**Kick-off: lens-to-panel bonder**

Our display research group fits lenticular lens plates to LCD panels by hand for glasses-free 3D screens. Too many come out crooked, dusty or bubbled. We need an enclosed workcell, loaded by one operator, that aligns the lens to the panel and bonds the two. Our own workshop will build four a year for our experiments and pilot lines, so it must be possible to adjust and repair it there. Parts and outside work should stay below 80,000 euros per cell.

**The work**
- The panel is 460 x 270 x 3 mm and the lens 456 x 266 x 2 mm. Allow 3 kg for either.
- The panel arrives with a bead of UV-curing adhesive round its edge. Full curing happens at the next station; the bonded pair must survive being carried there.
- Correct loading errors of 4 mm either way in both directions, together with 0.8 degrees either way.
- The lens must end within 10 µm of its place over the pixels.
- Press with a controlled force of up to 500 N. No bubbles may remain.
- One pair every two minutes, loading included.

**The place**
- At most 1,400 mm wide, 1,250 mm deep and 2,500 mm high, everything included, and 900 kg.
- The operator stands. The work should lie 850 to 1,050 mm above the floor.
- Supply is three-phase 200 V, 3 kVA, and dry air at 0.5 MPa.
- Trolleys pass nearby and shake the floor. The hall is clean, but not clean enough for open adhesive. Static destroys panels.

**Safety**
- The operator loads through an opening without doors. No moving part may be reached before it has stopped, by ISO 13855.
- If the power fails, neither the lens nor any raised part of the machine may fall.

## Design

### What one bond asks

The lens covers 0.456 x 0.266 = 0.121 m². It must come down flat, be steered while almost touching, and let the air out before the bead closes.

The load cases are:
- pressing with 500 N, or 645 N if the drive pushes at its limit and nothing drags;
- that 645 N landing first at one end of the work, 230 mm from the centre: 148 N m;
- a broken light beam, with everything at full speed;
- a power cut with the lens in the air.

### Layout choices

| Question | Chosen | Alternative | Why it loses |
|---|---|---|---|
| Removing air | Small cup at one gap in the bead, 3 kPa below the room | Vacuum chamber over the 500 x 320 table | Up to 0.16 m² x 100 kPa = 16 kN on the lid |
| Carrying the head | One rear column | Portal | Stiffer, but two columns to grind and square, and legs beside the work |
| Correcting position | Four crossed-guide corners, each with a pivot | Stacked X, Y and rotary stages | One central pivot takes all 148 N m; pivots 400 apart take it as a pair of 148 / 0.4 = 370 N forces |
| Precision base | Ground steel plate | Granite | Every thread needs a bonded insert, and our workshop cannot rework it |

### One cycle

The operator lays the lens against three datum pins on the table. A slide carries it 135 mm back under the head, whose vacuum holder takes it off four raised pins. The panel is then laid against the same pins, carried in, and stays on the table.

Two cameras look through slots in the holder while the stage corrects. The lens is set on the bead with 100 N, which seals the edge except for one gap. A stepped silicone cup closes over that gap and draws air out. The suction pulls on the lens with 3 kPa x 0.1213 m² = 364 N; the holder's 9,300 mm² of grooves grip with 558 N at 60 kPa, so the lens stays put. Full pressing closes the gap, and four UV spots tack the corners.

### Axes: need against supply

| Axis | Needs | Motor and screw give | Guides |
|---|---|---|---|
| Slide | About 40 kg at 2 m/s²: 80 N; stop from 100 mm/s in 15 ms: 267 N, plus the share of rotor and screw | 200 W, 16 x 10 screw: 362 N, peak 1,086 N | Size 20, 17.8 kN a block |
| Head, up | 430 N weight + 110 N drag | 400 W, 20 x 5 screw: 1,436 N | 645 N x 390 mm over 180 mm and two blocks: 700 N each |
| Head, pressing | 500 N | 430 + 15 % of 1,436 - 110 = 535 N | Same |
| Stage, three drives | Slow moves without contact | 100 W, 8 x 2 screw: 905 N, limited to 270 N | 270 N x 62 mm = 17 N m; the block bears 57 |
| Lift pins | Bonded pair, 6 kg: 60 N | 20 mm air cylinder: 157 N | Two rods in plain bushes |

The stage's torque limit keeps a margin: at 905 N the guide block would see 56 of its 57 N m. With a 2 mm lead, 10 µm is 1.8 degrees of motor turn, which a servo resolves easily. Equal Y moves shift the table and opposite ones turn it.

The head's weight does most of the pressing, and the torque limit lets the motor add 215 N at most. The head slows to 5 mm/s for the last stretch and to 1 mm/s over the last 2 mm. Four 2 kN load cells carry the holder and show both force and wedge. The head meets its buffers 3 mm before the holder could reach a bare table.

### Living with one column

The column is 200 x 80 steel tube with a 10 mm wall. Pressing bends it with 500 N x 464 mm = 232 N m. Up to the carriage it tilts by 232 N m x 0.455 m / EI, about 0.1 mm per metre, or 0.027 mm across the lens. That tilt repeats, so the table stands on four screw adjusters, set under 500 N until the load cells read alike.

Column and slide share a base plate of 860 x 820 x 35, on four rubber mounts that separate it from the frame.

### Materials and processes for four a year

Castings would need patterns that four cells cannot repay. The cost aim therefore favours sawn, laser-cut and milled stock, with grinding only on the faces that set the accuracy.

| Pieces | Material | Process | What it asks of the shape |
|---|---|---|---|
| Cabinet frame | S235 tube and channel | Saw, MIG weld | Drill and tap after welding |
| Panels, hood, roof | DC01 | Laser; bend all but the roof | Wide holes, open corners |
| Deck, rims | 304 | Laser, polish; bend the rims | Bolted joints |
| Base and rail plates | S235 | Cut, stress-relieve, mill, grind | Grooves run out for the wheel |
| Column | S235 | Weld, stress-relieve, grind | Stock on seat and sole |
| Table, lens holder | 6061-T6 | Mill, grind, anodise | One flat working face each |
| Housings, carriage, stage | 6061-T6 | Mill | Pockets with cutter radii |
| Bearing caps, sleeves, pivot parts | 11SMnPb30 | Turn | Round forms |
| Datum and lift pins | Acetal | Turn | Short stems; soft on glass |
| Enclosure | 6063-T6 profile, acrylic | Saw; laser | Straight bars, flat panes |
| Seal cup | Silicone | Hand mould | Parting line away from the lip |

### Hands, dust and static

Two light curtains close the opening. A hand covers 2,000 mm/s x 0.05 s = 100 mm during a 50 ms stop. The extended table stays 113 mm behind the beams, or just over 100 mm with the stage fully shifted, and the raised head about 135 mm. The drives may use up to their peak torque to brake, aiming for 40 ms.

If a drive misses that and runs on, the motor brakes of slide and head close at 40 ms, and the safety controller is set to take the torque off at the same moment. Without a brake the slide would coast on towards its buffers. From 200 mm/s its brake would need another 1.6 kg cm² x 126 rad/s / 1.3 N m = 16 ms, 56 ms in all. The slide therefore runs at 100 mm/s, which makes it 8 ms, and 48 ms in all. The head needs 64 ms on its brake, in which a hand covers 128 of the 135 mm.

A filter fan on the roof blows clean air down, and a cover shields the slide's screw and rails. A fan ioniser, earthed metalwork and a wrist-strap post deal with static. Without current, the brakes of head and slide close and the holder's valve stays open to vacuum behind a check valve.

### Bought parts, cables, assembly

Servos, ground screws, guides, load cells, optics, curtains and pneumatics are bought. Two energy chains carry the leads and hoses to slide and head, tied at both ends.

The order is: weld and coat the frame; fit electrics and pneumatics; set in the base plate; build up slide, stage and table; erect the column and lower the deck over it; fit the Z drive and head; close the enclosure; wire, hang the panels and test. The slide's motor, 116 mm long with its brake, reaches into a window behind the front cover and comes out through it. Each UV head lifts out through the head plate.

### Check against the brief

| Target | Verdict |
|---|---|
| Width, depth, height | Met: about 1,260 x 1,090 x 2,210 of 1,400 x 1,250 x 2,500, with signal tower and screw heads |
| 900 kg | Met by estimate: 730 kg |
| Work height | Met: 950, within 850 to 1,050 |
| Work size, 3 kg | Met: 460 x 270 on a 500 x 320 table; the pair's 60 N against the lift's 157 N |
| 4 mm with 0.8 degrees | Met by the stage: 4 + 200 x sin 0.8° = 6.8 of 9 mm travel. Missed by the cup: its 0.8 mm of squeeze cannot close the 2 mm step at the edge of a lens laid that far out, and even one laid true against the pins lies 2 mm off centre. Cameras and stage must centre the raised lens before the holder takes it. To be tested: whether the cameras, whose slots lie far from the lens's ends, can tell its place lengthways; then the seal |
| 10 µm after bonding | To be tested; first work out how far base plate and column let the lens shift as the force grows from 100 to 500 N |
| 500 N | Not shown: 535 N rests on an estimated 110 N of drag, and above 145 N it would fall short. Drag must be measured, and the 15 % torque limit raised if need be |
| No bubbles | To be tested; 3 kPa is a mild vacuum. If they stay, it must be deeper, and beyond 3.9 kPa the table needs more groove (its 7,950 mm² grip the panel with 477 N), beyond 4.6 kPa the holder too |
| Two minutes | To be tested; machine moves take about 33 s |
| Tack strength for carrying | To be tested |
| 200 V, 3 kVA | Met: at the speeds set, the motors (900 W by rating) give 230 W at rated torque; with 550 W of other loads 780 W, or 1.6 kVA at a power factor of 0.5 |
| Air at 0.5 MPa | Met: the 20 mm lift cylinder gives its 157 N at that pressure |
| Floor vibration, dust, static | To be tested. Mounts that sink 1 mm ring near 16 Hz and calm only what is above some 22 Hz, so the floor must be measured before release |
| ISO 13855 | To be tested: distances suit 50 ms; if the quick stop fails, the slide's brake alone halts it in 20 + 20 + 8 = 48 ms by calculation, at the cost of a longer motor and a slower slide. Stopping time must be measured, and the slide's and the head's on their brakes alone as well |
| Power failure | Met for the head: its brake holds 1.3 N m against the weight's 0.34. Missed for the lens in a long cut: the stored vacuum leaks away and the lens drops. Spring-closed catches must reach under its edge until it is just above the panel; room for them beside the holder has to be found. To be tested: how long the vacuum, and the air shut in under the lift pins, hold |
| 80,000 euros | Not costed, which must be done before release; stock materials, hand-set camera slides and the single column serve it |

The weak spots are the column's bending, which makes the levelling valid for one force only, and the short safety distance, which leaves the slide only 2 ms to spare if the drives' quick stop fails.

I have yet to put the catches into the model that follows, and they hold up its release. The lens centring is a matter of programming, if the cameras can place the lens, and must be ready for the first trial bond.

design.py (build123d, millimetres) builds the pieces and their assembly, and ends with product, the parts list, where each made piece names the folder of its shop programs. Its other words: bodies: what moves as one, the first standing still; joins: how the copies of a body hold; joints: a tree, each at 0 in the pose drawn; stops: copies that meet at the end of a range; loops: pins that close a linkage; couples: gears, screws, belts and cables; cables: drawn only; order: each copy with the way it comes from, and how far; show: about six seconds of the product at work; carries: the load of its use; yearly: how many are made in a year; spec: the ratings, loads, sizes and flows of such a product; drives: what moves each axis; tools: tool points with their payload. Part 1 of 6:

FILE: design.py
"""Lens-to-panel bonder for glasses-free 3D displays: an enclosed cell with a loading slide, an X-Y-theta stage and a pressing head."""

import math
from contextlib import contextmanager
from types import SimpleNamespace

from build123d import *


# ---------------------------------------------------------------- directions and hole patterns

UP, DOWN, FRONT, BACK, LEFT, RIGHT = (0, 0, 1), (0, 0, -1), (0, -1, 0), (0, 1, 0), (-1, 0, 0), (1, 0, 0)
LOW, HIGH = (Align.CENTER, Align.CENTER, Align.MIN), (Align.CENTER, Align.CENTER, Align.MAX)
TO_FRONT, TO_RIGHT, TO_BACK, TO_LEFT = (Rot(0, 0, turn) * Rot(90, 0, 0) for turn in (0, 90, 180, 270))  # stands a flat piece upright
OVER = Rot(0, 180, 0)  # turns a piece over


def corners(dx, dy, x=0, y=0):
    return [(x + i * dx / 2, y + j * dy / 2) for i in (-1, 1) for j in (-1, 1)]


def circle(pcd, angles, x=0, y=0):
    return [(x + pcd / 2 * math.cos(math.radians(a)), y + pcd / 2 * math.sin(math.radians(a))) for a in angles]


def row(count, pitch):
    return [(k - (count - 1) / 2) * pitch for k in range(count)]


def at_x(points, x):
    return [(x, y, z) for y, z in points]


def at_y(points, y):
    return [(x, y, z) for x, z in points]


def at_z(points, z):
    return [(x, y, z) for x, y in points]


def placed(frame, points):
    """Points of a frame, flat or in space, in the coordinates that the frame is given in."""
    return [tuple(round(v, 4) for v in (frame * Pos(*p)).position) for p in points]


def within(frame, points):
    """Points in the coordinates of a frame."""
    return placed(frame.inverse(), points)


def plan(points):
    return [p[:2] for p in points]


SQUARE, SIX = (45, 135, 225, 315), (0, 60, 120, 180, 240, 300)
CLEAR = {2: 2.4, 3: 3.4, 4: 4.5, 5: 5.5, 6: 6.6, 8: 9, 10: 11, 12: 13.5}  # ISO 273 clearance holes
SINK = {2: 4.2, 3: 6.5, 4: 8, 5: 10, 6: 11, 8: 14}  # counterbores for socket heads
SUNK_HEAD = {5: 11.3, 6: 13.5, 8: 18}  # countersinks for ISO 10642
SHEET_CLEAR = 6.6  # for M5, where a sheet meets threads in the welded frame
PITCH = {2: 0.4, 3: 0.5, 4: 0.7, 5: 0.8, 6: 1, 8: 1.25, 10: 1.5, 12: 1.75, 20: 2.5}
LEAD_IN = 0.5  # chamfer of seats, pilots and shaft ends

# ---------------------------------------------------------------- cabinet

WIDTH, DEPTH, DECK, ROOF = 1200, 1000, 900, 2050
CX, CY = 500, 415  # bonding centre
SKIN, DECK_T, BRACKET_SHEET = 1.5, 2, 4
PANEL_LOW, PANEL_NOTCH, PANEL_TOP = 72, 90, DECK - DECK_T - 0.5
PANEL_EDGE, PANEL_ROWS = 40, (125, 810)  # panel screws, from the corners and above the floor
PANEL_LIP = 20
PULL, PULL_CUT, PULL_Z = (92, 62), (80, 50), 675  # recessed handles
FRONT_PULLS, SIDE_PULLS = (123, 783), (-305, 305)
WINDOW, WINDOW_Z, WINDOW_X = (158, 215), 448, (751, 1046)
COVER_W, COVER_Z, COVER_OUT, COVER_GAP = 570, (712, 912), 75, 2.5  # projecting cover
COVER_END, COVER_SCREW_Z = 45, 826  # its two ends lap over its face
COVER_EARTH, SERVICE_WINDOW = (50, 740), (130, 84)
COVER_SCREWS = corners(516, 44, 0, COVER_SCREW_Z)
COVER_STEP, COVER_FOOT_X, COVER_FOOT_Z, COVER_BRACKET_T = 235, 210, (29, 54), 6
COVER_FOOT_SCREWS = [(x, COVER_SCREW_Z + z) for x in (-COVER_FOOT_X, COVER_FOOT_X) for z in COVER_FOOT_Z]
FOOT_IN, FLOOR_PLATE, FLOOR_PLATE_T, MOUNT, MOUNT_H = 105, 190, 6, 135, 20
MOUNT_SCREWS = [(-40, 0), (40, 0)]
RIM_T, RIM_FROM, RIM_HIGH, RIM_LOW, RIM_SLOPE, RIM_FOOT = 2, 160, 135, 60, (790, 866), 30
RIM_POST_SCREW_Z, RIM_FACE_SCREWS = 116, [(453 + x, 83) for x in row(3, 70)] + [(624, 83), (760, 98), (793, 98)]
STRAP_POST, STRAP_POST_AT = (12, 40), (18, 22)  # for the operator's wrist strap, in the side rim

TUBE, TUBE_WALL, TUBE_R = 60, 5, 7.5
FRAME_LOW, FRAME_TOP, BEARER_RAIL_Z, CAP_T = 92, DECK - DECK_T, 600, 6
TUBE_IN = SKIN + TUBE / 2
LONG_RAIL, SHORT_RAIL = WIDTH - 2 * (SKIN + TUBE), DEPTH - 2 * (SKIN + TUBE)
FOOT_PLATE, FOOT_PLATE_T = 150, 20
BEARER, BEARER_WALL, BEARER_L, BEARER_X = (100, 50), 5, 950, (250, 970)
BEARER_TOP = BEARER_RAIL_Z + TUBE / 2 + BEARER[1]
BRACE, BRACE_WALL, BRACE_R = 40, 4, 6  # the lighter tube under the deck and under the control trays
DECK_BEARER_X, DECK_BEARER_SCREWS, TRAY_RAIL_Y = (168, 835), row(2, 386), 29
PANEL_STUDS, PANEL_EARTH = [(x, FRAME_TOP - TUBE / 2) for x in row(2, 700)], (-200, 230)
FLOOR, FLOOR_T, FLOOR_Z = (1070, 990), 4, FRAME_LOW + TUBE
FLOOR_TOP = FLOOR_Z + FLOOR_T
FLOOR_SCREW_X = (-450, 450)
FLOOR_AT = Pos(WIDTH / 2, DEPTH / 2, FLOOR_Z)
CORNERS = [Location((x, y, 0), turn) for x, y, turn in ((0, 0, 0), (WIDTH, 0, 90), (WIDTH, DEPTH, 180), (0, DEPTH, 270))]
SIDES = {  # the inner face of each panel
    "front": Pos(WIDTH / 2, SKIN, 0) * TO_FRONT, "rear": Pos(WIDTH / 2, DEPTH - SKIN, 0) * TO_BACK,
    "left": Pos(SKIN, DEPTH / 2, 0) * TO_LEFT, "right": Pos(WIDTH - SKIN, DEPTH / 2, 0) * TO_RIGHT}
RAIL_LINES = {
    "front": Pos(WIDTH / 2, TUBE_IN, 0), "rear": Location((WIDTH / 2, DEPTH - TUBE_IN, 0), 180),
    "left": Location((TUBE_IN, DEPTH / 2, 0), 270), "right": Location((WIDTH - TUBE_IN, DEPTH / 2, 0), 90)}

# Isolated base plate: flame-cut from 40 plate, stress-relieved, and milled and ground on both faces
ISOLATOR_D, ISOLATOR_H, ISOLATOR_THREAD, ISOLATOR_SPAN = 50, 20, 11, 700  # drawn at their free height, and sink about 1 under the load
ISOLATORS = [(x, DEPTH / 2 + y) for x in BEARER_X for y in row(2, ISOLATOR_SPAN)]
BASE, BASE_T, BASE_Y, BASE_Z = (860, 820), 35, 525, BEARER_TOP + ISOLATOR_H
BASE_TOP, BASE_AT = BASE_Z + BASE_T, Pos(WIDTH / 2, BASE_Y, BASE_Z)
SLIDE_CHAIN_X, SLIDE_RISER_Y = 890, 745
BASE_WINDOWS = [((760, 865), (130, 80)), ((SLIDE_CHAIN_X, SLIDE_RISER_Y), (80, 60))]  # cable ways
BASE_EARTH = (790, 750)

# ---------------------------------------------------------------- guides and screw drives

# Each rail lies in a groove, and is pushed against one wall while it is screwed down; in the steel plates, floor and wall are ground.
# sunk: the groove's depth; corner: its corner radius.
RAIL_20 = SimpleNamespace(w=20, h=17.5, waist=14.6, pitch=60, hole=6, head=9.5, sink=8.5, top=30, gap=4.6, block=(77.5, 44), steel=50.5, holes=corners(36, 32), m=5, deep=6, sunk=2, corner=8)
RAIL_15 = SimpleNamespace(w=15, h=10, waist=12.6, pitch=40, hole=3.5, head=6, sink=4.5, top=16, gap=4, block=(42.1, 32), steel=26.7, holes=corners(20, 25), m=3, deep=4, sunk=1, corner=5)
RAIL_15_LONG = SimpleNamespace(**{**vars(RAIL_15), **dict(block=(58.8, 32), steel=43.4, holes=corners(25, 25))})  # its block bears 57 N m in yaw
SLIDE_RAIL, HEAD_RAIL, ALIGN_RAIL, CROSS_RAIL = (620, 11), (780, 13), (100, 3), (80, 2)  # length, screws
RAIL_PLAY, RAIL_END_PLAY, WHEEL_RUN_OUT, BLOCK_SPAN = 2, 3, 35, 180
RUNNER, RUNNER_Z = (260, RAIL_20.block[1], 37), RAIL_20.top - RAIL_20.sunk
RUNNER_SCREWS = [(x + along, y) for along in row(2, BLOCK_SPAN) for x, y in RAIL_20.holes]
CARRIED = RUNNER_Z + RUNNER[2]  # from the plate that the rails lie on to the plate that they carry

# Servo flanges: 60 square with pilot 50 on bolt circle 70, and 40 square with pilot 30 on bolt circle 46
FLANGE_60 = SimpleNamespace(size=60, t=7, pilot=50, holes=circle(70, SQUARE), m=5, shaft=14, shaft_l=30)
FLANGE_40 = SimpleNamespace(size=40, t=5, pilot=30, holes=circle(46, SQUARE), m=4, shaft=8, shaft_l=25)

# A drive's frame: z along the screw, its shoulder at z = 0 and the motor below; y away from the face that it is screwed to.
# end: journal, its length, the lock nut's thread length and pitch, drive end, its length.  pair: outside, width, inner ring, housing shoulder.
# tail: the floating bearing's bore, outside, width and inner ring, and the circlip's groove.  clamp: size, length, offset and seat of the coupling's screws.
SLIDE_DRIVE = SimpleNamespace(
    d=16, lead=10, speed=100, end=(12, 36, 14, 1, 10, 15), tail=(10, 26, 8, 15.1, 9.6), pair=(28, 16, 17, 23), lock_nut=22, coupling=(32, 16), clamp=(3, 10, 11, 3.5),
    nut=(28, 57), flange=(48, 40, 10), nut_holes=circle(38, (0, 45, 135, 180, 225, 315)), nut_m=5,
    motor=FLANGE_60, motor_l=116, torque=0.64, axis=30, width=90, wall=10, pocket=44, cap=(52, 5), cap_holes=circle(42, SQUARE), cap_m=4, foot_x=35, foot_m=6, dowel=(8, 20))
HEAD_DRIVE = SimpleNamespace(**{**vars(SLIDE_DRIVE), **dict(
    d=20, lead=5, speed=100, end=(15, 40, 12, 1, 12, 20), tail=(15, 32, 9, 20.4, 14.3), pair=(32, 18, 20.4, 27), lock_nut=25,
    nut=(36, 51), flange=(58, 44, 10), nut_holes=circle(47, (0, 45, 135, 180, 225, 315)), nut_m=6, motor_l=158, torque=1.27)})
ALIGN_DRIVE = SimpleNamespace(
    d=8, lead=2, speed=10, end=(6, 30, 8, 0.75, 4, 8), tail=None, pair=(17, 12, 9.5, 14), lock_nut=12, coupling=(20, 9), clamp=(2, 6, 6.5, 2),
    nut=(14, 16), flange=(27, 18, 4), nut_holes=circle(21, (30, 150, 210, 330)), nut_m=3,
    motor=FLANGE_40, motor_l=85, torque=0.32, axis=21, width=60, wall=8, pocket=28, cap=(32, 4), cap_holes=circle(25, SQUARE), cap_m=3, foot_x=24, foot_m=4, dowel=(5, 12))
SHAFT_GAP, COUPLING_SLIT, FOOT_END, FOOT_GRIP, CAP_RELIEF = 2, 1, 22, 5, 0.5
NUT_FLOAT = 0.5  # a ball nut finds its own place in its holder: its screws are tightened last, with the nut run up to the bearings
for drive in (SLIDE_DRIVE, HEAD_DRIVE, ALIGN_DRIVE):
    drive.length = drive.end[1] + drive.end[5] + SHAFT_GAP + drive.motor.shaft_l  # of the housing
    drive.feet = [(x, z) for x in row(2, 2 * drive.foot_x) for z in (-FOOT_END, FOOT_END - drive.length)]
    drive.sleeve = drive.end[1] - drive.end[2] + 1 - drive.pair[1]
BUFFER_D, BUFFER_L, BUFFER_GAP = 15, 25, 3
BUFFERS = [(-37, 0), (37, 0)]
NUT_HOLDER_L, END_BLOCK_L, END_FEET_X, END_DOWELS_X, COVER_SCREW_X = 40, 22, (-25, 25), (-37, 37), (-35, 35)
RUN_OUT = BUFFER_L + BUFFER_GAP  # between a nut's holder at the end of its travel and the housing

# A proximity switch looks sideways at a guide block's steel body, SWITCH_NOSE ahead of its screw, about which it is swung to set the gap.
# It senses to 2.5, and a limit switch trips halfway between the end of the travel and the buffers.
SWITCH_W, SWITCH_NOSE, SWITCH_GAP, SWITCH_RISE = 8, 12, 1, 4
SWITCH_BESIDE = (RAIL_20.block[1] + SWITCH_W) / 2 + SWITCH_GAP  # from the rail's middle
SWITCH_HOME = (BLOCK_SPAN + RAIL_20.steel) / 2 + SWITCH_NOSE  # from the carriage's middle
SWITCH_LIMIT = SWITCH_HOME + BUFFER_GAP / 2

# ---------------------------------------------------------------- loading slide

# In front the slide stops where the table is still over 100 behind the light curtain (ISO 13855); at the rear it leaves room to change the holder.
SLIDE_OUT, SLIDE_IN, SLIDE_RAILS_X, SLIDE_FLANGE_Y = 135, 215, (-150, 150), 110
SLIDE_DRIVE.nut_at = RUN_OUT + SLIDE_OUT
SLIDE_DRIVE.thread = SLIDE_DRIVE.nut_at + NUT_HOLDER_L + SLIDE_IN + RUN_OUT
SLIDE_AT = Pos(CX, SLIDE_FLANGE_Y + SLIDE_DRIVE.length, BASE_TOP + SLIDE_DRIVE.axis) * TO_BACK
SLIDE_RAIL_Y = CY + (SLIDE_IN - SLIDE_OUT) / 2
SLIDE_RAIL_AT = [Location((CX + x, SLIDE_RAIL_Y, BASE_TOP - RAIL_20.sunk), 90) for x in SLIDE_RAILS_X]
SLIDE_SWITCHES = [Location((CX + SLIDE_RAILS_X[1] + SWITCH_BESIDE, CY + end * (travel + SWITCH_LIMIT), BASE_TOP), -90 * end) for end, travel in ((-1, SLIDE_OUT), (1, SLIDE_IN))]
# The runners reach out round a fixed cover, which keeps adhesive and splinters off the screw and the rails.
SLIDE_RUNNER_AT = [Location((CX + x, CY, BASE_TOP + RUNNER_Z), turn) for x, turn in zip(SLIDE_RAILS_X, (90, -90))]  # y points outward
RUNNER_FOOT_T, RUNNER_WALL = 16, (27, 50)
RUNNER_WALL_SCREWS = [(x, 39) for x in row(3, 45)]
NUT_BLOCK, NUT_BLOCK_BELLY, NUT_BLOCK_LUG_T = (330, 51), 236, 13
NUT_BLOCK_SCREWS = corners(2 * SLIDE_RAILS_X[1], 20, 0, NUT_HOLDER_L / 2)
SLIDE_COVER_W, SLIDE_COVER_EDGE, SLIDE_COVER_Y = 346, 12, (115, 790)
SLIDE_PLATE, SLIDE_PLATE_Y, SLIDE_PLATE_T = (590, 366), 20, 15
SLIDE_TOP = BASE_TOP + CARRIED + SLIDE_PLATE_T
STAGE_AT = Pos(CX, CY, SLIDE_TOP)

# ---------------------------------------------------------------- alignment stage and table

ALIGN_TRAVEL, CROSS_TRAVEL, THETA = 9, 19, 2.6
PIVOT_X, PIVOT_Y = 200, 110
MODULES = {"x": Location((-PIVOT_X, PIVOT_Y, 0), 180), "y1": Location((-PIVOT_X, -PIVOT_Y, 0), 270), "y2": Location((PIVOT_X, PIVOT_Y, 0), 90), "idle": Location((PIVOT_X, -PIVOT_Y, 0), 270)}
DRIVEN = ("x", "y1", "y2")
SADDLE_L, SADDLE_T, SADDLE_HALF, LUG_Y, LUG = 36, 18, 42, -62, (32, 24)
SADDLE_Z = RAIL_15.top - RAIL_15.sunk
ALIGN_DRIVE.nut_at, ALIGN_DRIVE.thread = 32, 65
ALIGN_AT = Pos(-SADDLE_L / 2 - ALIGN_DRIVE.nut_at, LUG_Y, ALIGN_DRIVE.axis) * TO_RIGHT  # in its module
STOP_POST, STOP_GAP = (14, 22), 2
ALIGN_SWITCH = (RAIL_15_LONG.steel / 2 + ALIGN_TRAVEL + STOP_GAP / 2 - SWITCH_NOSE, (RAIL_15.block[1] + SWITCH_W) / 2 + SWITCH_GAP)
ALIGN_SWITCHES = [Location((end * ALIGN_SWITCH[0], ALIGN_SWITCH[1], 0), 90 - 90 * end) for end in (-1, 1)]  # the two limits, in their module
STOP_POSTS = [(x, -26) for x in row(2, SADDLE_L + 2 * (ALIGN_TRAVEL + STOP_GAP) + STOP_POST[0])]  # in its module
PIVOT = SimpleNamespace(bore=20, d=70, b=12, track=41.5, inner=circle(28, SIX), outer=circle(57, SIX), sink=3.3)
SEAT_D, SEAT_T, SEAT_RIM, SEAT_RELIEF, BOSS_D, BOSS_T, BOSS_PILOT = 76, 10, 2, 48, 35, 3, 5
SEAT_Z = 2 * SADDLE_Z + SADDLE_T
STAGE_Z = SEAT_Z + SEAT_T + PIVOT.b + BOSS_T  # stage plate over the slide plate
STAGE_PLATE, STAGE_PLATE_T = (500, 310), 12
TABLE, TABLE_T, TABLE_TOP = (500, 320), 20, 950
CHUCK_STOCK = 0.1
FINGER_NOTCH, FINGER_NOTCH_R = (34, 70), 12  # at each end, and 14 under the work
# One adjuster stands by each pivot, so that the table sinks evenly; they are set under the working load, until the four load cells read alike.
# Each goes 2 down and 4 up with its nut on full thread; levelling takes 1 at most, and the table's middle stays at its height.
ADJUSTERS, ADJUSTER_D, ADJUSTER_L, ADJUSTER_STUD = corners(300, 270), 20, 19, 27
ADJUSTER_RELIEF = (9.4, 3)  # the undercut into which the M12 thread runs out
GROOVES, GROOVE_W, GROOVE_DEEP, GROOVE_R = ((240, 130), (420, 230)), 4, 1.5, 15  # inner and outer vacuum zone
TABLE_PORTS = [(0, -size[1] / 2) for size in GROOVES]
HOSE_WAYS, HOSE_WAY_D = [(44, y) for _, y in TABLE_PORTS], 18  # down through the stage plate
WORK, PANEL_T, LENS_T = (460, 270), 3, 2  # 20 inch; for 12 inch work, table, lift plate and holder are changed
# The lens is laid against the datums first, and the holder takes it off the raised lift pins; then the panel. The lens is smaller all round,
# and so comes down clear of the datums.
LENS_INSET = 2
DATUM_D, DATUM_H, DATUM_CONE, DATUM_TIP, DATUM_SUNK = 12, 13, 10, 4, 5  # their cones stand above the raised work, and steer it down
DATUMS = [(-(WORK[0] + DATUM_D) / 2, 60), *[(x, -(WORK[1] + DATUM_D) / 2) for x in row(2, 250)]]
LIFT, PIN_SUNK, LIFT_PINS, LIFT_RODS = 10, 1, corners(360, 180), [(-70, 0), (70, 0)]
LIFT_BEAM_W, LIFT_ARM_W, LIFT_PLATE_T, LIFT_PIN_D, LIFT_PIN_FOOT = 50, 24, 6, 6, (10, 8)
ROD_D, ROD_L, BUSH_D, PUSHER_L = 8, 32, 10, 10
CYLINDER = SimpleNamespace(side=35.5, length=47, holes=corners(22, 22), rod=10, out=6, ports=(8, 40))  # ISO 21287, 20 x 10
LIFT_Z = SLIDE_TOP + STAGE_Z + CYLINDER.out + PUSHER_L
STAGE_BOX = (-70, -115)  # sensor junction box on the slide plate

# ---------------------------------------------------------------- column and head

COLUMN, COLUMN_WALL, COLUMN_R, COLUMN_TOP, COLUMN_SKIM = (200, 80), 10, 15, 1840, 0.5
RAIL_FACE, RAIL_PLATE_T, RAIL_PLATE_Z = 820, 19.5, (1035, 1835)  # 25 plate, milled and ground on both faces
MOTOR_NOTCH = (80, 63)  # in the rail plate, under the head's motor
COLUMN_Y = RAIL_FACE + RAIL_PLATE_T + COLUMN[1] / 2 - COLUMN_SKIM
COLUMN_FOOT, COLUMN_FOOT_T, COLUMN_CAP_T = (330, 110), 23, 5
COLUMN_SCREWS, COLUMN_DOWELS, COLUMN_DOWEL_L = corners(280, 70), [(-140, 0), (140, 0)], 40
RAIL_PLATE_SCREWS = [(x, z) for x in (-57, 57) for z in (1150, 1360, 1570, 1760)]
COLUMN_AT = Pos(CX, COLUMN_Y, BASE_TOP)
Z_UNIT_AT = Pos(CX, RAIL_FACE, 0) * TO_FRONT  # x across, y the height, z out of the rail plate
# On the way down a switch holds the head to 5 mm/s from 455 on, whatever was taught. The holder takes the raised lens at 464, and the lens meets the
# panel at 470. The limit switch trips at 471.5 and the yoke meets the buffers at 472; they give 0.8 under the head's whole force, and 2.6 if met at
# full speed, so the holder never reaches the bare table at 475
HEAD_DOWN, HEAD_UP, HEAD_CREEP, HEAD_OVERRUN = 471, 20, 455, 1
PRESS_FORCE, HEAD_WEIGHT, HEAD_DOWN_LIMIT = 500, 430, 0.15  # newtons, and the share of the rated torque that may push the head down
HEAD_RAILS_X, HEAD_RAIL_Z, CARRIAGE_Z, YOKE_TOP = (-80, 80), 1430, 1660, 1635
HEAD_RAIL_AT = [Location((x, HEAD_RAIL_Z, -RAIL_20.sunk), 90) for x in HEAD_RAILS_X]
HEAD_DRIVE.nut_at = RUN_OUT + HEAD_UP
HEAD_DRIVE.thread = HEAD_DRIVE.nut_at + NUT_HOLDER_L + HEAD_DOWN + HEAD_OVERRUN + BUFFER_L
HEAD_SHOULDER = YOKE_TOP + HEAD_DRIVE.nut_at
HEAD_DRIVE_AT = Pos(0, HEAD_SHOULDER, HEAD_DRIVE.axis) * Rot(90, 0, 0)  # in the Z unit
YOKE_HALF, YOKE_CORE, YOKE_SCREWS = HEAD_RAILS_X[1] - RUNNER[1] / 2, (78, 46), [(11.5, 10), (11.5, 30)]
HEAD_SWITCHES = [  # lower limit, creep, home and upper limit
    Location((side * (HEAD_RAILS_X[1] - SWITCH_BESIDE), CARRIAGE_Z + end * reach, 0), -90 * end)
    for side, end, reach in ((1, -1, HEAD_DOWN + HEAD_OVERRUN / 2 + SWITCH_HOME), (-1, -1, HEAD_CREEP + SWITCH_HOME), (-1, 1, SWITCH_HOME), (1, 1, HEAD_UP + SWITCH_LIMIT))]
# The scale is stuck to the rail plate's edge over its whole length. Its two screws lie at its ends, 15 or more beyond the reader's reach
SCALE_Z, SCALE_SCREWS, READER_X, READER_Z = (1165, 1765), (1175, 1755), 108, 1690
READER_SCREWS = [(READER_X, READER_Z + z) for z in row(2, 20)]
SCREW_COVER_W, SCREW_COVER_T, SCREW_COVER_Z = 94, 1, (1072, 1745)
SCREW_COVER_SCREWS = [(x, z) for x in COVER_SCREW_X for z in (HEAD_SHOULDER - HEAD_DRIVE.thread - END_BLOCK_L / 2, HEAD_SHOULDER + HEAD_DRIVE.length / 2)]
SIDE_COVER_Z, SIDE_COVER_H, SIDE_COVER_SCREWS = (1100, 1680), 20, (-260, 0, 260)
DUST_CAP_D, DUST_CAP_L = 38, 25
DUST_CAP_FLANGE, DUST_CAP_SCREWS = (52, 3), circle(45, (90, 270))

HEAD, HEAD_TOP, HOLDER_Z, SKIRT_H = (600, 450), 1525, 1425, 92
HEAD_PLATE, HEAD_PLATE_T = (HEAD[0] - 2 * SKIN, HEAD[1] - 2 * SKIN), 20
HEAD_TOUCH = HOLDER_Z - TABLE_TOP - PANEL_T - LENS_T  # down to where the lens meets the panel
HEAD_AT = Pos(CX, CY, HEAD_TOP)
SKIRT_X, SKIRT_Y, SKIRT_DROP = (-235, -80, 80, 235), (-195, 0, 195), 8
SKIRT_CORNER_SCREW = (HEAD[0] / 2 - 12, SKIRT_DROP - SKIRT_H)
CARRIAGE, CARRIAGE_T = (266, 290), 20
CARRIAGE_FRONT = RAIL_FACE - CARRIED - CARRIAGE_T
CHEEK_X, CHEEK_T, CHEEK_TOE, CHEEK_H = (-122, 122), 15, 455, 265
CHEEK_BACK_SCREWS, CHEEK_FOOT_SCREWS = (30, 130, 235), (475, 545, 615)
HOUSING_W, HOUSING_Y, HOUSING_H, HOUSING_BEVEL, HOUSING_SIDE_T = 230, (230, 445), 200, (45, 62), 10
HOUSING_SCREW_Z, HOUSING_FOOT_Y = (15, 55), (250, 425)
HOUSING_SIDE_X = (HOUSING_W - HOUSING_SIDE_T) / 2
VIEWER, VIEWER_LENS, VIEWER_CAMERA = (0, 90), (55, 337), (42, 68)
VIEWER_SCREWS = circle(68, SQUARE, *VIEWER)

# Inside the head
HOLDER, HOLDER_T, HOLDER_R, DATUM_RELIEF = (540, 380), 20, 10, 36
# The holder hangs on four load cells, each piloted at both ends. The rear pair stands wider, so that the holder fits one way only.
CELLS = [(side * x, y) for x, y in ((160, -85), (170, 85)) for side in (-1, 1)]
CELL_D, CELL_H, CELL_BOSS, CELL_SUNK, CELL_SCREWS = 50, 25, (14, 4), 2, circle(38, SQUARE)
SPACER_D, SPACER_SUNK, SPACER_CUP, HOLDER_SINK, PILOT_PLAY = 18, 3, 2, 8, 0.1
HOLDER_SPACER_L = HEAD_TOP - HEAD_PLATE_T + CELL_SUNK - CELL_H + SPACER_CUP - (HOLDER_Z + HOLDER_T - SPACER_SUNK)
CAMERA_X, CAMERA_Y, CAMERA_TRAVEL, FOCUS_TRAVEL, CAMERA_STAGE_X, SIGHT_W = 80, -95, 60, 5, 33, 34
CAMERA_AT = {"right": Pos(CAMERA_STAGE_X, CAMERA_Y, 0), "left": Location((-CAMERA_STAGE_X, CAMERA_Y, 0), 180)}
CAMERA_STAGE_SCREWS, FOCUS_FEET = [(0, -50), (0, 50)], [(-7, -12), (-7, 12)]
CAMERA_OUT, CAMERA, CAMERA_LENS, LENS_Z, CAMERA_MOUNT_T = CAMERA_X - CAMERA_STAGE_X, (29, 42), (28, 90), 5, 6
CAMERA_MOUNT_X = CAMERA_OUT - CAMERA[0] / 2 - CAMERA_MOUNT_T
FOCUS_SCREWS, CAMERA_SCREWS = [(0, 48), (0, 64)], [(0, 105), (0, 125)]
UV_SPOTS, UV_HEAD, UV_CLAMP, UV_CLAMP_T, UV_SLIT, UV_PINCH_X = corners(446, 256), (12, 45), (48, 24), 10, 2, 16
UV_CLAMP_SCREWS = [(-17, -6), (-17, 6)]
UV_CLAMP_AT = [Location((x, y, 0), 0 if x > 0 else 180) for x, y in UV_SPOTS]
# The aligned lens is first set on the adhesive bead with 100 N, so that the bead seals its edge all round, but for one gap at the left. There the
# cup's stepped rim closes on lens, panel and table, and draws the air out through that gap, to 3 kPa only (364 N on the lens). The last of the
# pressing closes the gap; the UV heads tack the corners, and only then the holder lets go. The bead is cured at the next station.
HOLDER_PORT, SEAL_CUP = (190, 0), (-WORK[0] / 2, -75)
CUP_D, CUP_BORE, CUP_SUNK, CUP_TIGHT, CUP_LEAD, CUP_SQUEEZE, CUP_LEAN = 22, 14, 5, 1.2, 1, 0.8, 0.2
HOLDER_GROOVE, HOLDER_RUNGS = (2 * HOLDER_PORT[0], 244), [25 + y for y in row(4, 22)]  # 9300 mm2 of groove hold the lens with 560 N at 60 kPa
HEAD_BOX, CABLE_WAY_BEHIND = (190, 175), 42
HEAD_CABLE_WAYS = [(x, y + CABLE_WAY_BEHIND) for x, y in (HOLDER_PORT, SEAL_CUP)]
HEAD_EARTH, HOUSING_CABLE_WAY = (140, 140), (70, HOUSING_Y[1] - CY, 160)
JUNCTION_SCREWS = [(-36, 0), (36, 0)]

# ---------------------------------------------------------------- enclosure

PROFILE, PROFILE_CORE, SLOT, SLOT_LIP, SLOT_ROOM, SLOT_DEEP = 30, 6.8, 8.2, 2.1, 16.5, 9  # 30 series, slot 8
EDGE = PROFILE / 2
POST_TOP, TOP_RAIL_Z, TIE_Z, LOW_TIE_Z = ROOF - PROFILE, ROOF - EDGE, 1570, 1398
POSTS = {  # where each stands, and the side of its foot bracket
    "front left": ((EDGE, EDGE), RIGHT), "front inner": ((175, EDGE), LEFT),
    "rear left": ((EDGE, DEPTH - EDGE), RIGHT), "rear inner": ((175, DEPTH - EDGE), LEFT),
    "rear middle": ((575, DEPTH - EDGE), RIGHT), "rear right": ((WIDTH - EDGE, DEPTH - EDGE), LEFT),
    "right rear": ((WIDTH - EDGE, 770), FRONT), "right front": ((WIDTH - EDGE, 305), BACK)}
INNER_X, MIDDLE_X, RIGHT_REAR_Y, RIGHT_FRONT_Y = POSTS["front inner"][0][0], POSTS["rear middle"][0][0], POSTS["right rear"][0][1], POSTS["right front"][0][1]
BRACKET, BRACKET_T, BRACKET_HOLE = (28, 28), 4, 18
HOOD_T, HOOD_CREASE, HOOD_LOW, HOOD_TIP = 1.5, 785, 1855, 1555
HOOD_END = (WIDTH - PROFILE - 2, RIGHT_FRONT_Y - EDGE)
HOOD_ANGLE = math.degrees(math.atan2(HOOD_END[1], HOOD_END[0] - HOOD_CREASE))
FACET_AT, FACET_L = Location((HOOD_CREASE, 0, 0), HOOD_ANGLE), math.hypot(HOOD_END[0] - HOOD_CREASE, HOOD_END[1])
HOOD_RAIL_SCREWS, HOOD_POST_SCREWS, FACET_SCREWS = (45, 390, 730), [(EDGE, 1905), (EDGE, 2000), (INNER_X, 2000)], (45, 425)
FRONT_RAIL_L, FACET_RAIL = 765, (5, 440)
CROSS_RAILS_Y = (345, 730)
ROOF_T, GUARD_T, GUARD_LOW, SHADE_LOW = 2, 5, DECK + 5, 1720
FAN_AT, FAN, FAN_H, FAN_DOME, FAN_OPENING = (CX, 505), 610, 88, (460, 70), 550
FAN_SWITCHES = (-215, -150)
FAN_SCREWS = corners(580, 580)
TOWER_AT, TOWER_Z, TOWER_D, TOWER_POLE, TOWER_BODY, TOWER_TIER = (1227, 260), 1632, 45, (18, 275), 122, 35
TOWER_SCREW_Z, TOWER_BRACKET, TOWER_BRACKET_T = (1578, 1606), (76, 56, 70), 5
TOWER_LEAD_Z, TOWER_LEAD_HOLE = 1520, 7.9  # the tower's lead goes out through the post, from slot to slot, and so stays out of the light curtain
CABLE_BUSH_BORE, CABLE_BUSH_D, CABLE_BUSH_FLANGE = 6, 8, 12  # lines that hole
TOWER_BRACKET_AT = Pos(WIDTH - PROFILE + 3, HOOD_END[1] - HOOD_T, TOWER_Z)
HOOD_FLANGE_SCREWS = (*TOWER_SCREW_Z, 1980)
GUARDS = {  # lower left corner on the posts' faces, size, and the heights of the screws
    "Left guard": (Pos(0, DEPTH, GUARD_LOW) * TO_LEFT, (DEPTH, SHADE_LOW - GUARD_LOW - 1), (60, 410, 760)),
    "Left shade": (Pos(0, DEPTH, SHADE_LOW) * TO_LEFT, (DEPTH, ROOF - SHADE_LOW), (40, 240)),
    "Rear guard": (Pos(WIDTH, DEPTH, GUARD_LOW) * TO_BACK, (WIDTH, ROOF - GUARD_LOW), (60, 560, 1060)),
    "Right guard": (Pos(WIDTH, HOOD_END[1], GUARD_LOW) * TO_RIGHT, (RIGHT_REAR_Y - RIGHT_FRONT_Y + PROFILE, ROOF - GUARD_LOW), (60, 560, 1060)),
    "Corner guard": (Pos(WIDTH, RIGHT_REAR_Y + EDGE + 1, GUARD_LOW) * TO_RIGHT, (DEPTH - RIGHT_REAR_Y - EDGE - 1, ROOF - GUARD_LOW), (50, 310, 570, 830, 1090)),
    "Front guard": (Pos(INNER_X + EDGE, PROFILE, GUARD_LOW) * TO_BACK, (INNER_X + EDGE, HOOD_LOW - GUARD_LOW), (60, 900))}
# A fixing block sits in a post's side slot, flush with the face that the pane lies on. The corner guard's front edge is screwed to a row of them.
PANE_BLOCK, PANE_BLOCK_HOLE, PANE_WASHER, PANE_SCREW_L = (24, 24, 26), 16, (15, 1.2), 12
PANE_BLOCKS = {  # across the pane: the post's side face, the way that it looks, and the blocks' heights
    "Corner guard": [(-1, 1, GUARDS["Corner guard"][2]), (GUARDS["Corner guard"][1][0] - PROFILE, -1, (50, 570))],
    "Right guard": [(RIGHT_REAR_Y - RIGHT_FRONT_Y, -1, (1025, 1095))],
    "Front guard": [(PROFILE, 1, (585,)), (INNER_X - EDGE, -1, (585,))],
    "Left guard": [(PROFILE, 1, (80,))],
    "Rear guard": [(WIDTH - PROFILE, -1, (80,))]}
ROOF_SCREWS = [  # each with the direction of its rail
    *[((x, EDGE), RIGHT) for x in (100, 700)], *[((x, DEPTH - EDGE), RIGHT) for x in (100, 660, 1100)],
    *[((x, 540), BACK) for x in (EDGE, WIDTH - EDGE)], *[((x, y), RIGHT) for x in (120, 1000) for y in CROSS_RAILS_Y],
    *[(p[:2], tuple(FACET_AT.x_axis.direction)) for p in placed(FACET_AT, [(90, EDGE), (370, EDGE)])]]

# ---------------------------------------------------------------- fittings on the deck and in the enclosure

WELL, COLUMN_WELL = (CX - 280, CX + 280, 62, 815), (CX - 110, CX + 190, 932)  # the deck's opening over the stage and round the column
*BEARER_SCREWS, STAND_SCREW = [(x, DEPTH / 2 + y) for x in DECK_BEARER_X[::-1] for y in DECK_BEARER_SCREWS]  # the last also holds the sensor's stand
DECK_SCREWS = [(30, 250), (30, 500), (30, 750), (1170, 500), (1170, 880), (350, 970), (880, 970), *BEARER_SCREWS]
# Two light curtains close the opening with upright beams, from behind the rim to under the hood. They are mitred where they meet, and leave no more
# than 8 unwatched there and at the posts. The operator's box lies outside them
CURTAIN_SPAN, CURTAIN_T, CURTAIN_BEAMS, CURTAIN_MITRE = (-13, 17), 13, -8.5, (8, 21)  # from the line of its screws
CURTAIN_FOOT = DECK + RIM_T
FRONT_CURTAIN = SimpleNamespace(at=Pos(486, EDGE, 0), length=590, screws=[(x, 0) for x in row(3, 255)])
FACET_CURTAIN = SimpleNamespace(at=FACET_AT * Pos(242, EDGE, 0), length=476, screws=[(x, 0) for x in row(2, 240)])
CURTAIN_RIM_SCREWS, CURTAIN_DECK_SCREWS = (plan(placed(bar.at, bar.screws)) for bar in (FRONT_CURTAIN, FACET_CURTAIN))
RIM_SCREWS, SIDE_RIM_SCREWS = [(x, EDGE) for x in (930, 1100)], [(WIDTH - 18, y) for y in (100, 240)]
BRACKET_SCREWS = [(x + side[0] * (EDGE + BRACKET_HOLE), y + side[1] * (EDGE + BRACKET_HOLE)) for (x, y), side in POSTS.values()]
DECK_EARTH = (980, 660)
DECK_FIXINGS = DECK_SCREWS + CURTAIN_RIM_SCREWS + RIM_SCREWS + SIDE_RIM_SCREWS + BRACKET_SCREWS
DESK_AT, DESK, DESK_H = Pos(1087, 112, DECK), (160, 110), 56.5  # operator's box
DESK_BUTTONS, DESK_STOP, DESK_SCREWS = (-52, -7), 45, [(-68, 35), (18, -38)]
BUTTON_HOLE = 22.3  # IEC 60947-5-1
STOP_GUARD = (58, 48, 42)
IONISER_AT, IONISER, IONISER_Z = Location((1022, 355, DECK), 20), (100, 55, 138), 162
IONISER_FEET = [(x, 0) for x in (-36, -18, 18, 36)]
UV_SOURCE_AT, UV_SOURCE = Pos(860, 840, DECK), (150, 190, 458)
UV_SOURCE_FEET = corners(110, 140)
SENSOR_STAND, SENSOR_SCREW_X = (30, 68, 20), 19
SENSOR_STAND_AT = Location((*STAND_SCREW, DECK), -20) * Pos(-SENSOR_SCREW_X, 0)  # its beam meets the lens under the descending holder
DECK_CABLE_HOLES = [((1058, 139), 40), ((1110, 420), 40), ((125, 90), 25), ((115, 760), 25), ((1050, 900), 40), ((330, 860), 40)]
TROUGH_AT, TROUGH, TROUGH_SCREWS = Pos(CX + COLUMN[0] / 2, 860, 960), (76, 55, 340), [(40, 40), (40, 300)]
VALVE_PLATE_AT, VALVE_PLATE, VALVE_PLATE_SCREWS = Pos(CX - COLUMN[0] / 2, 843, 1258), (130, 55, 180), [(36, 30), (36, 150)]
VACUUM_UNITS, VACUUM_UNIT_SCREWS = [(-100, 90), (-55, 90)], [(0, -65), (0, 65)]
MONITOR, MONITOR_TILT, MONITOR_TURN, VESA = (340, 290, 35), 30, -38, corners(75, 75)  # VESA 75
HANGER_AT, HANGER_W, HANGER_T, HANGER_RISE = Location((826, 295, POST_TOP), MONITOR_TURN), 110, 4, 170
HANGER_DROP, HANGER_FLANGE, HANGER_SCREWS_X = 143, 110, (842, 882)
MONITOR_AT = HANGER_AT * Pos(0, 0, -HANGER_DROP) * Rot(90 + MONITOR_TILT, 0, 0) * Pos(0, -HANGER_RISE, 0)
PENDANT, PENDANT_AT = (58, 135, 28), Pos(1108, 385, 1488) * TO_FRONT * Rot(0, 0, 33)
PENDANT_HOOK, HOOK_CAP, HOOK_PLAY, PENDANT_LIFT = (12, 40), (26, 2.5), 0.6, 140  # the hook on its back drops into a slot in the holder
PENDANT_HOLDER_AT, PENDANT_HOLDER, PENDANT_POST_Z = Pos(WIDTH - PROFILE, RIGHT_FRONT_Y, PENDANT_AT.position.Z), (105, 84, 64), (-18, 18)
ROOF_CABLE, CABLE_CLIP, CABLE_CLIP_Y, CABLE_CLIPS_Z = 9, (20, 3), 990, (1080, 1380, 1510)  # down the rear right post
LIGHT_BOX, LIGHT_BOX_X, LIGHT_BOX_EARS = (75, 150, 50), 720, (-50, 50)

# Two energy chains, 50 x 17 inside, carry all that runs to the slide and to the head. An end bracket's frame has its origin where the links begin,
# y toward its tie comb and z off the face that it is screwed to. reach: from the fixed end to the middle of the bend
CHAIN, CHAIN_WALL, CHAIN_END_L, CHAIN_END_T, CHAIN_SCREWS = (62, 23), 6, 40, 3.5, [(-14, 16), (14, 16)]
CHAIN_LANES, CHAIN_LAYERS = row(7, 7), (-4, 4)
CHAIN_SHELF, CHAIN_SHELF_SCREWS = ((265, 425), (110, 200)), [(280, 160), (280, 186)]  # on the slide plate
HEAD_CHAIN_X, CHAIN_PLATE_Z, CHAIN_PLATE_SCREWS = 641, (1725, 1848), [(120, 1738), (120, 1785)]  # behind the carriage
SLIDE_CHAIN = SimpleNamespace(
    fixed=Pos(SLIDE_CHAIN_X, 650, BASE_TOP), moving=Pos(SLIDE_CHAIN_X, CY + CHAIN_SHELF[1][0], SLIDE_TOP + BRACKET_SHEET), reach=220, body="slide")
HEAD_CHAIN = SimpleNamespace(
    fixed=Pos(HEAD_CHAIN_X, TROUGH_AT.position.Y + SKIN, 1295) * Rot(-90, 0, 0),
    moving=Pos(HEAD_CHAIN_X, RAIL_FACE - CARRIED + BRACKET_SHEET, CHAIN_PLATE_Z[1]) * Rot(-90, 0, 0), reach=575, body="head")

# ---------------------------------------------------------------- controls and the inside of the cabinet

# A tray stands on its lower rail and ends 5 under the upper one, for the frame is welded to 2 either way. Shims are peeled to that gap
BEARER_RAIL_LOW, TRAY_GAP, TRAY_SHIM_D = BEARER_RAIL_Z - TUBE / 2, 5, 20
TRAY_T, TRAY_FACE, TRAY_DEEP, TRAY_TOP, TRAY_RAIL_TOP = 1.5, 45, 42, BEARER_RAIL_LOW - TRAY_GAP, 318
AIR_TRAY, POWER_TRAY = (730, 215, TRAY_RAIL_TOP), (1040, 180, TRAY_RAIL_TOP + BRACE)  # middle, width and lower edge; the power tray stands on a sill
TRAY_EARTHS = [(-7, 494), (-7, 387)]
TRAY_SCREW_X, TRAY_SCREW_Y = (-65, 65), 22
EARTH_AT = {  # the seats of the earth lugs, which are masked when coated
    "frame": RAIL_LINES["rear"] * Pos(AIR_TRAY[0] + TRAY_SCREW_X[0] - WIDTH / 2, TRAY_SCREW_Y - TUBE_IN, BEARER_RAIL_LOW) * OVER,
    "deck": Pos(*DECK_EARTH, DECK - DECK_T) * OVER,
    **{name: Pos(POWER_TRAY[0] + x, TRAY_FACE + TRAY_T, z) * TO_BACK * Rot(0, 0, turn) for name, (x, z), turn in zip(("tray", "link"), TRAY_EARTHS, (0, 180))},
    **{side: at * Pos(*PANEL_EARTH) * OVER for side, at in SIDES.items()},
    "cover": Pos(CX, 2 * SKIN - COVER_OUT, 0) * TO_BACK * Pos(*COVER_EARTH)}
REGULATORS, PRESSURE_SWITCHES = [(58, 510), (58, 410)], [(x, z) for x in (-74, -21) for z in (500, 400)]
AIR_VALVE = (-15, 348)
POWER_LAMP, POWER_BUTTON, MAIN_SWITCH = (-35, 482), (-35, 400), (34, 441)
MAIN_SWITCH_SCREWS = corners(48, 48, *MAIN_SWITCH)

# Electrics on the backplate, and pneumatics on the floor before it
BACKPLATE_AT, BACKPLATE, BACKPLATE_T, BACKPLATE_FEET = Pos(WIDTH / 2, 620, 0) * TO_BACK, (960, 560), 4, row(4, 280)
AMPLIFIER, AMPLIFIERS, AMPLIFIER_EARS = (40, 168, 135), [(x, 440) for x in (40, -20, -80, -140, -200)], (-91, 91)
AMPLIFIER_PLUGS = dict(zip(("motor", "encoder", "scale", "safety", "network", "control", "supply"), row(7, 24)))
PLUG_Z = {name: AMPLIFIERS[0][1] + z for name, z in AMPLIFIER_PLUGS.items()}
DIN_RAILS, DIN_L, DIN_SCREWS = [(265, 470), (265, 270)], 380, (-180, 180)  # EN 60715, 35 x 7.5
BOARD, BOARD_T, BOARD_R, BOARD_AT, BOARD_HOLES, BOARD_STANDOFF = (110, 80), 1.6, 2, (-350, 450), corners(100, 70), 10
BOARD_TERMINALS = {"supply": (-30, 33), "inputs": (15, 33), **{name: (x, -33) for name, x in zip(("brake", "raise", "lower", "seal", "holder"), row(5, 18))}}
EARTH_BAR_AT, EARTH_BAR_SCREWS = (-100, 230), (-50, 50)
GLANDS = [(1000, 800), (1030, 880), (150, 480)]  # mains, roof cable, air
PUMP_AT, PUMP_FEET = (280, 330), corners(150, 110)
TANK_AT, TANK_FEET = (460, 480), corners(180, 120)
MANIFOLD_AT, MANIFOLD_FEET = (620, 270), [(-60, 0), (60, 0)]
MANIFOLD_VALVES = row(4, 22)  # lift, the table's two zones, sealing cup
LIFT_COILS, VACUUM_COILS = [(MANIFOLD_VALVES[0], y) for y in (40, -40)], [(x, 40) for x in MANIFOLD_VALVES[1:]]
COMPUTER_AT, COMPUTER_FEET = (900, 400), corners(300, 200)
CABINET_FAN, CABINET_FAN_SCREWS = (-330, 330), corners(105, 105)


# ---------------------------------------------------------------- features


def facing(way):
    return Location(Plane((0, 0, 0), z_dir=way))


def holes(points, d, depth, way=UP):
    """Round holes into a face that looks along way. A thread is drawn at its major diameter."""
    if points:
        with Locations(*[Pos(*p) * facing(way) for p in points]):
            Cylinder(d / 2, depth, align=HIGH, mode=Mode.SUBTRACT)


def counterbores(points, m, sink, depth, way=UP):
    holes(points, CLEAR[m], depth, way)
    holes(points, SINK[m], sink, way)


def countersinks(points, m, depth, way=UP):
    holes(points, CLEAR[m], depth, way)
    with Locations(*[Pos(*p) * facing(way) for p in points]):
        Cone(CLEAR[m] / 2, SUNK_HEAD[m] / 2, (SUNK_HEAD[m] - CLEAR[m]) / 2, align=HIGH, mode=Mode.SUBTRACT)


def seat(point, d, depth, way=UP):
    """A fitted bore with its lead-in."""
    holes([point], d, depth, way)
    with Locations(Pos(*point) * facing(way)):
        Cone(d / 2 - LEAD_IN, d / 2 + LEAD_IN, 2 * LEAD_IN, align=HIGH, mode=Mode.SUBTRACT)


def block(x, y, z, mode=Mode.ADD):
    """A box between two values on each axis; a single number is a width about zero."""
    x, y, z = (v if isinstance(v, tuple) else (-v / 2, v / 2) for v in (x, y, z))
    with Locations((min(x), min(y), min(z))):
        Box(abs(x[1] - x[0]), abs(y[1] - y[0]), abs(z[1] - z[0]), align=Align.MIN, mode=mode)


def disc(d, z, at=(0, 0), mode=Mode.ADD):
    with Locations((*at, min(z))):
        Cylinder(d / 2, abs(z[1] - z[0]), align=LOW, mode=mode)


def pad(size, radius, z, at=(0, 0), mode=Mode.ADD):
    """A rounded rectangle between two heights."""
    with BuildSketch(Plane.XY.offset(min(z))) as outline:
        with Locations(at):
            RectangleRounded(*size, radius)
    extrude(outline.sketch, abs(z[1] - z[0]), mode=mode)


def outline(points, radius=0):
    """A polygon with its corners rounded; a third number is that corner's own radius."""
    with BuildSketch() as shape:
        Polygon(*plan(points), align=None)
        for x, y, r in [(*p, radius)[:3] for p in points]:
            if r:
                fillet(shape.vertices().sort_by_distance((x, y, 0))[0], r)
    return shape.sketch


def oblong(width, span, radius):
    return outline([(-width / 2, span[0]), (width / 2, span[0]), (width / 2, span[1]), (-width / 2, span[1])], radius)


def folded(points, t):
    """The section of a bent sheet. One face follows the points, the metal lies to their left, and the inner radius is t."""
    line = [Vector(p) for p in points]
    lefts = [Vector(0, 0, 1).cross(b - a).normalized() for a, b in zip(line, line[1:])]
    near, far = [], []
    for p, a, b in zip(line, [lefts[0], *lefts], [*lefts, lefts[-1]]):
        turn, q = a.cross(b).Z, p + (a + b) * t / (1 + a.dot(b))
        radii = (0, 0) if abs(turn) < 1e-6 else (2 * t, t) if turn > 0 else (t, 2 * t)
        near.append((p.X, p.Y, radii[0]))
        far.append((q.X, q.Y, radii[1]))
    return outline(near + far[::-1])


def sweep_along(axis, section, span, mode=Mode.ADD):
    """Extrudes a section between two values of an axis; it is drawn in (y, z) for X, in (x, z) for Y and in (x, y) for Z."""
    plane, way = {"X": (Plane.YZ.offset(span[0]), RIGHT), "Y": (Plane.XZ.offset(-span[0]), BACK), "Z": (Plane.XY.offset(span[0]), UP)}[axis]
    extrude(plane * section, span[1] - span[0], dir=way, mode=mode)


def turned(points):
    """Revolves a half section of (radius, height) points about Z."""
    revolve(Plane.XZ * outline(points), Axis.Z)

def pan(size, depth, t, y=0):
    """A sheet with its outer face on z = 0 and four walls folded up to z = depth, with open corners."""
    a, b, step = size[0] / 2, size[1] / 2, 1 if depth > 0 else -1
    flat = 2 * t + 0.5
    sweep_along("Y", folded([(-a, depth), (-a, 0), (a, 0), (a, depth)][::step], t), (y - b + flat, y + b - flat))
    sweep_along("X", folded([(y - b, depth), (y - b, 0), (y + b, 0), (y + b, depth)][::step], t), (flat - a, a - flat))


def tube_section(size, wall, radius):
    with BuildSketch() as section:
        RectangleRounded(*size, radius)
        RectangleRounded(size[0] - 2 * wall, size[1] - 2 * wall, radius - wall, mode=Mode.SUBTRACT)
    return section.sketch


def groove_ring(size):
    """A vacuum groove along a rounded rectangle."""
    return tube_section((size[0] + GROOVE_W, size[1] + GROOVE_W), GROOVE_W, GROOVE_R + GROOVE_W / 2)


def sight_slots(z):
    """The windows through which the two alignment cameras look, over their whole travel."""
    with BuildSketch() as slots:
        with Locations((-CAMERA_X, CAMERA_Y), (CAMERA_X, CAMERA_Y)):
            SlotCenterToCenter(2 * CAMERA_TRAVEL, SIGHT_W, rotation=90)
    sweep_along("Z", slots.sketch, z, Mode.SUBTRACT)


def rail_screws(rail, size):
    return [(x, 0) for x in row(size[1], rail.pitch)]


def rail_groove(rail, length, side=1):
    """The plan of the groove for a rail of that length. Its wall on that side of y is the rail's shoulder."""
    width, half = rail.w + RAIL_PLAY, length / 2 + rail.corner + RAIL_END_PLAY
    near, far = side * rail.w / 2, side * (rail.w / 2 - width)
    return outline([(-half, min(near, far)), (half, min(near, far)), (half, max(near, far)), (-half, max(near, far))], rail.corner)


def cut_grooves(grooves, depth):
    """Sinks plans that lie on their grooves' floors."""
    for groove in grooves:
        extrude(groove, depth, dir=UP, mode=Mode.SUBTRACT)


def housing_feet(drive):
    return at_y(drive.feet, -drive.axis)


def end_feet(drive):
    return [(x, -drive.axis, drive.thread + END_BLOCK_L / 2) for x in END_FEET_X]


def housing_dowels(drive):
    return [(x, -drive.axis, -drive.length / 2) for x in row(2, 2 * drive.foot_x)]


def drive_dowels(drive):
    """Two under the housing, and two under the end block."""
    return housing_dowels(drive) + [(x, -drive.axis, drive.thread + END_BLOCK_L / 2) for x in END_DOWELS_X if drive.tail]


def dowel_seats(drive, points):
    for point in points:
        seat(point, drive.dowel[0], drive.dowel[1] / 2 + 1, FRONT)


def around(centre, points):
    return [(centre[0] + x, centre[1] + y) for x, y in points]


# ---------------------------------------------------------------- frame: MIG-welded tube


def make_leg():
    with BuildPart() as leg:
        extrude(tube_section((TUBE, TUBE), TUBE_WALL, TUBE_R), FRAME_TOP - CAP_T - FRAME_LOW)
        screws = [(PANEL_EDGE - TUBE_IN, z - FRAME_LOW) for z in PANEL_ROWS]
        holes(at_y(screws, -TUBE / 2), 5, TUBE_WALL, FRONT)
        holes(at_x(screws, -TUBE / 2), 5, TUBE_WALL, LEFT)
    return leg.part


def make_leg_cap():
    with BuildPart() as cap:
        pad((TUBE, TUBE), TUBE_R, (0, CAP_T))
        near, far = EDGE - TUBE_IN, PROFILE + BRACKET_HOLE - TUBE_IN
        holes([(far, near, CAP_T), (near, far, CAP_T)], 5, CAP_T)
    return cap.part


def frame_rail(length, top=(), outside=(), under=(), studs=()):
    """A tube along X with M5 holes in its top, outer and under wall, and plain ones for a panel's studs."""
    with BuildPart() as rail:
        sweep_along("X", tube_section((TUBE, TUBE), TUBE_WALL, TUBE_R), (-length / 2, length / 2))
        holes(at_z(top, TUBE / 2), 5, TUBE_WALL)
        holes(at_y(outside, -TUBE / 2), 5, TUBE_WALL, FRONT)
        holes(at_z(under, -TUBE / 2), 5, TUBE_WALL, DOWN)
        holes(at_y(studs, -TUBE / 2), CLEAR[5], TUBE_WALL, FRONT)
    return rail.part


def deck_rail(side, length, outside=()):
    fixings = [(x, y) for x, y, _ in within(RAIL_LINES[side], DECK_FIXINGS) if abs(x) < length / 2 and abs(y) < TUBE / 2]
    return frame_rail(length, fixings, outside, studs=[(x, 0) for x, _ in PANEL_STUDS])


def make_floor_rail():
    return frame_rail(LONG_RAIL, [(x, 0) for x in FLOOR_SCREW_X], [(0, PANEL_ROWS[0] - FRAME_LOW - TUBE / 2)])


def make_side_rail():
    return frame_rail(SHORT_RAIL)


def make_bearer_rail():
    return frame_rail(LONG_RAIL, under=[(tray[0] + x - WIDTH / 2, TRAY_SCREW_Y - TUBE_IN) for tray in (AIR_TRAY, POWER_TRAY) for x in TRAY_SCREW_X])


def make_front_deck_rail():
    return deck_rail("front", LONG_RAIL, [(CX + x - WIDTH / 2, z - FRAME_TOP + TUBE / 2) for x, z in COVER_FOOT_SCREWS])


def make_rear_deck_rail():
    return deck_rail("rear", LONG_RAIL)


def make_left_deck_rail():
    return deck_rail("left", SHORT_RAIL)


def make_right_deck_rail():
    return deck_rail("right", SHORT_RAIL)


def brace(length, top):
    """A lighter tube along X, with M5 holes in its top."""
    with BuildPart() as tube:
        sweep_along("X", tube_section((BRACE, BRACE), BRACE_WALL, BRACE_R), (-length / 2, length / 2))
        holes(at_z(top, BRACE / 2), 5, BRACE_WALL)
    return tube.part


def make_deck_bearer():
    return brace(SHORT_RAIL, [(x, 0) for x in DECK_BEARER_SCREWS])


def make_tray_rail():
    return brace(LONG_RAIL, [(AIR_TRAY[0] + x - WIDTH / 2, TRAY_SCREW_Y - TRAY_RAIL_Y) for x in TRAY_SCREW_X])


def make_tray_sill():
    return brace(POWER_TRAY[1], [(x, TRAY_SCREW_Y - TRAY_RAIL_Y) for x in TRAY_SCREW_X])


def make_bearer():
    with BuildPart() as bearer:
        block(BEARER_L, BEARER[0], (0, BEARER[1]))
        block(BEARER_L, BEARER[0] - 2 * BEARER_WALL, (BEARER_WALL, BEARER[1]), Mode.SUBTRACT)
        holes([(x, 0, 0) for x in row(2, ISOLATOR_SPAN)], CLEAR[10], BEARER_WALL, DOWN)
    return bearer.part


def make_foot_plate():
    with BuildPart() as plate:
        pad((FOOT_PLATE, FOOT_PLATE), 8, (-FOOT_PLATE_T, 0), (SKIN + FOOT_PLATE / 2,) * 2)
        holes([(FOOT_IN, FOOT_IN, 0)], 20, FOOT_PLATE_T)
    return plate.part


def make_floor_plate():
    with BuildPart() as plate:
        pad((FLOOR_PLATE, FLOOR_PLATE), 3, (0, FLOOR_PLATE_T))
        countersinks(at_z(MOUNT_SCREWS, 0), 6, FLOOR_PLATE_T, DOWN)
    return plate.part


# ---------------------------------------------------------------- cabinet panels


def panel_screws(span):
    return [(x, z) for x in row(2, span - 2 * PANEL_EDGE) for z in PANEL_ROWS]


def panel(width, span, pulls, screws):
    """A lift-off panel, outward along Z. Its lower lip hooks under the frame, between two tabs that hide the foot plates."""
    half, relief = span / 2 - FOOT_PLATE - 3 * SKIN, PANEL_NOTCH + 4 * SKIN
    pad((width, PANEL_TOP - PANEL_LOW), 1, (0, SKIN), (0, (PANEL_TOP + PANEL_LOW) / 2))
    block(2 * half + 4, (PANEL_LOW, relief), (0, SKIN), Mode.SUBTRACT)
    sweep_along("X", folded([(relief, SKIN), (PANEL_NOTCH, SKIN), (PANEL_NOTCH, -PANEL_LIP)], SKIN), (-half, half))
    for x in pulls:
        pad(PULL_CUT, 3, (0, SKIN), (x, PULL_Z), Mode.SUBTRACT)
    holes(at_z(panel_screws(span) + screws, SKIN), SHEET_CLEAR, SKIN)
    holes(at_z([*PANEL_STUDS, PANEL_EARTH], SKIN), 5, SKIN)  # for clinched studs, flush under the paint


def make_front_panel():
    with BuildPart() as sheet:
        panel(WIDTH, WIDTH, [x - WIDTH / 2 for x in FRONT_PULLS], [(0, PANEL_ROWS[0]), *around((CX - WIDTH / 2, 0), COVER_FOOT_SCREWS)])
        for x in WINDOW_X:
            pad(WINDOW, 2, (0, SKIN), (x - WIDTH / 2, WINDOW_Z), Mode.SUBTRACT)
        pad(SERVICE_WINDOW, 8, (0, SKIN), (CX - WIDTH / 2, SLIDE_AT.position.Z), Mode.SUBTRACT)  # the slide's motor is drawn out through it
    return sheet.part


def make_side_panel():
    with BuildPart() as sheet:
        panel(DEPTH - 2 * SKIN - 1, DEPTH, SIDE_PULLS, [])
    return sheet.part
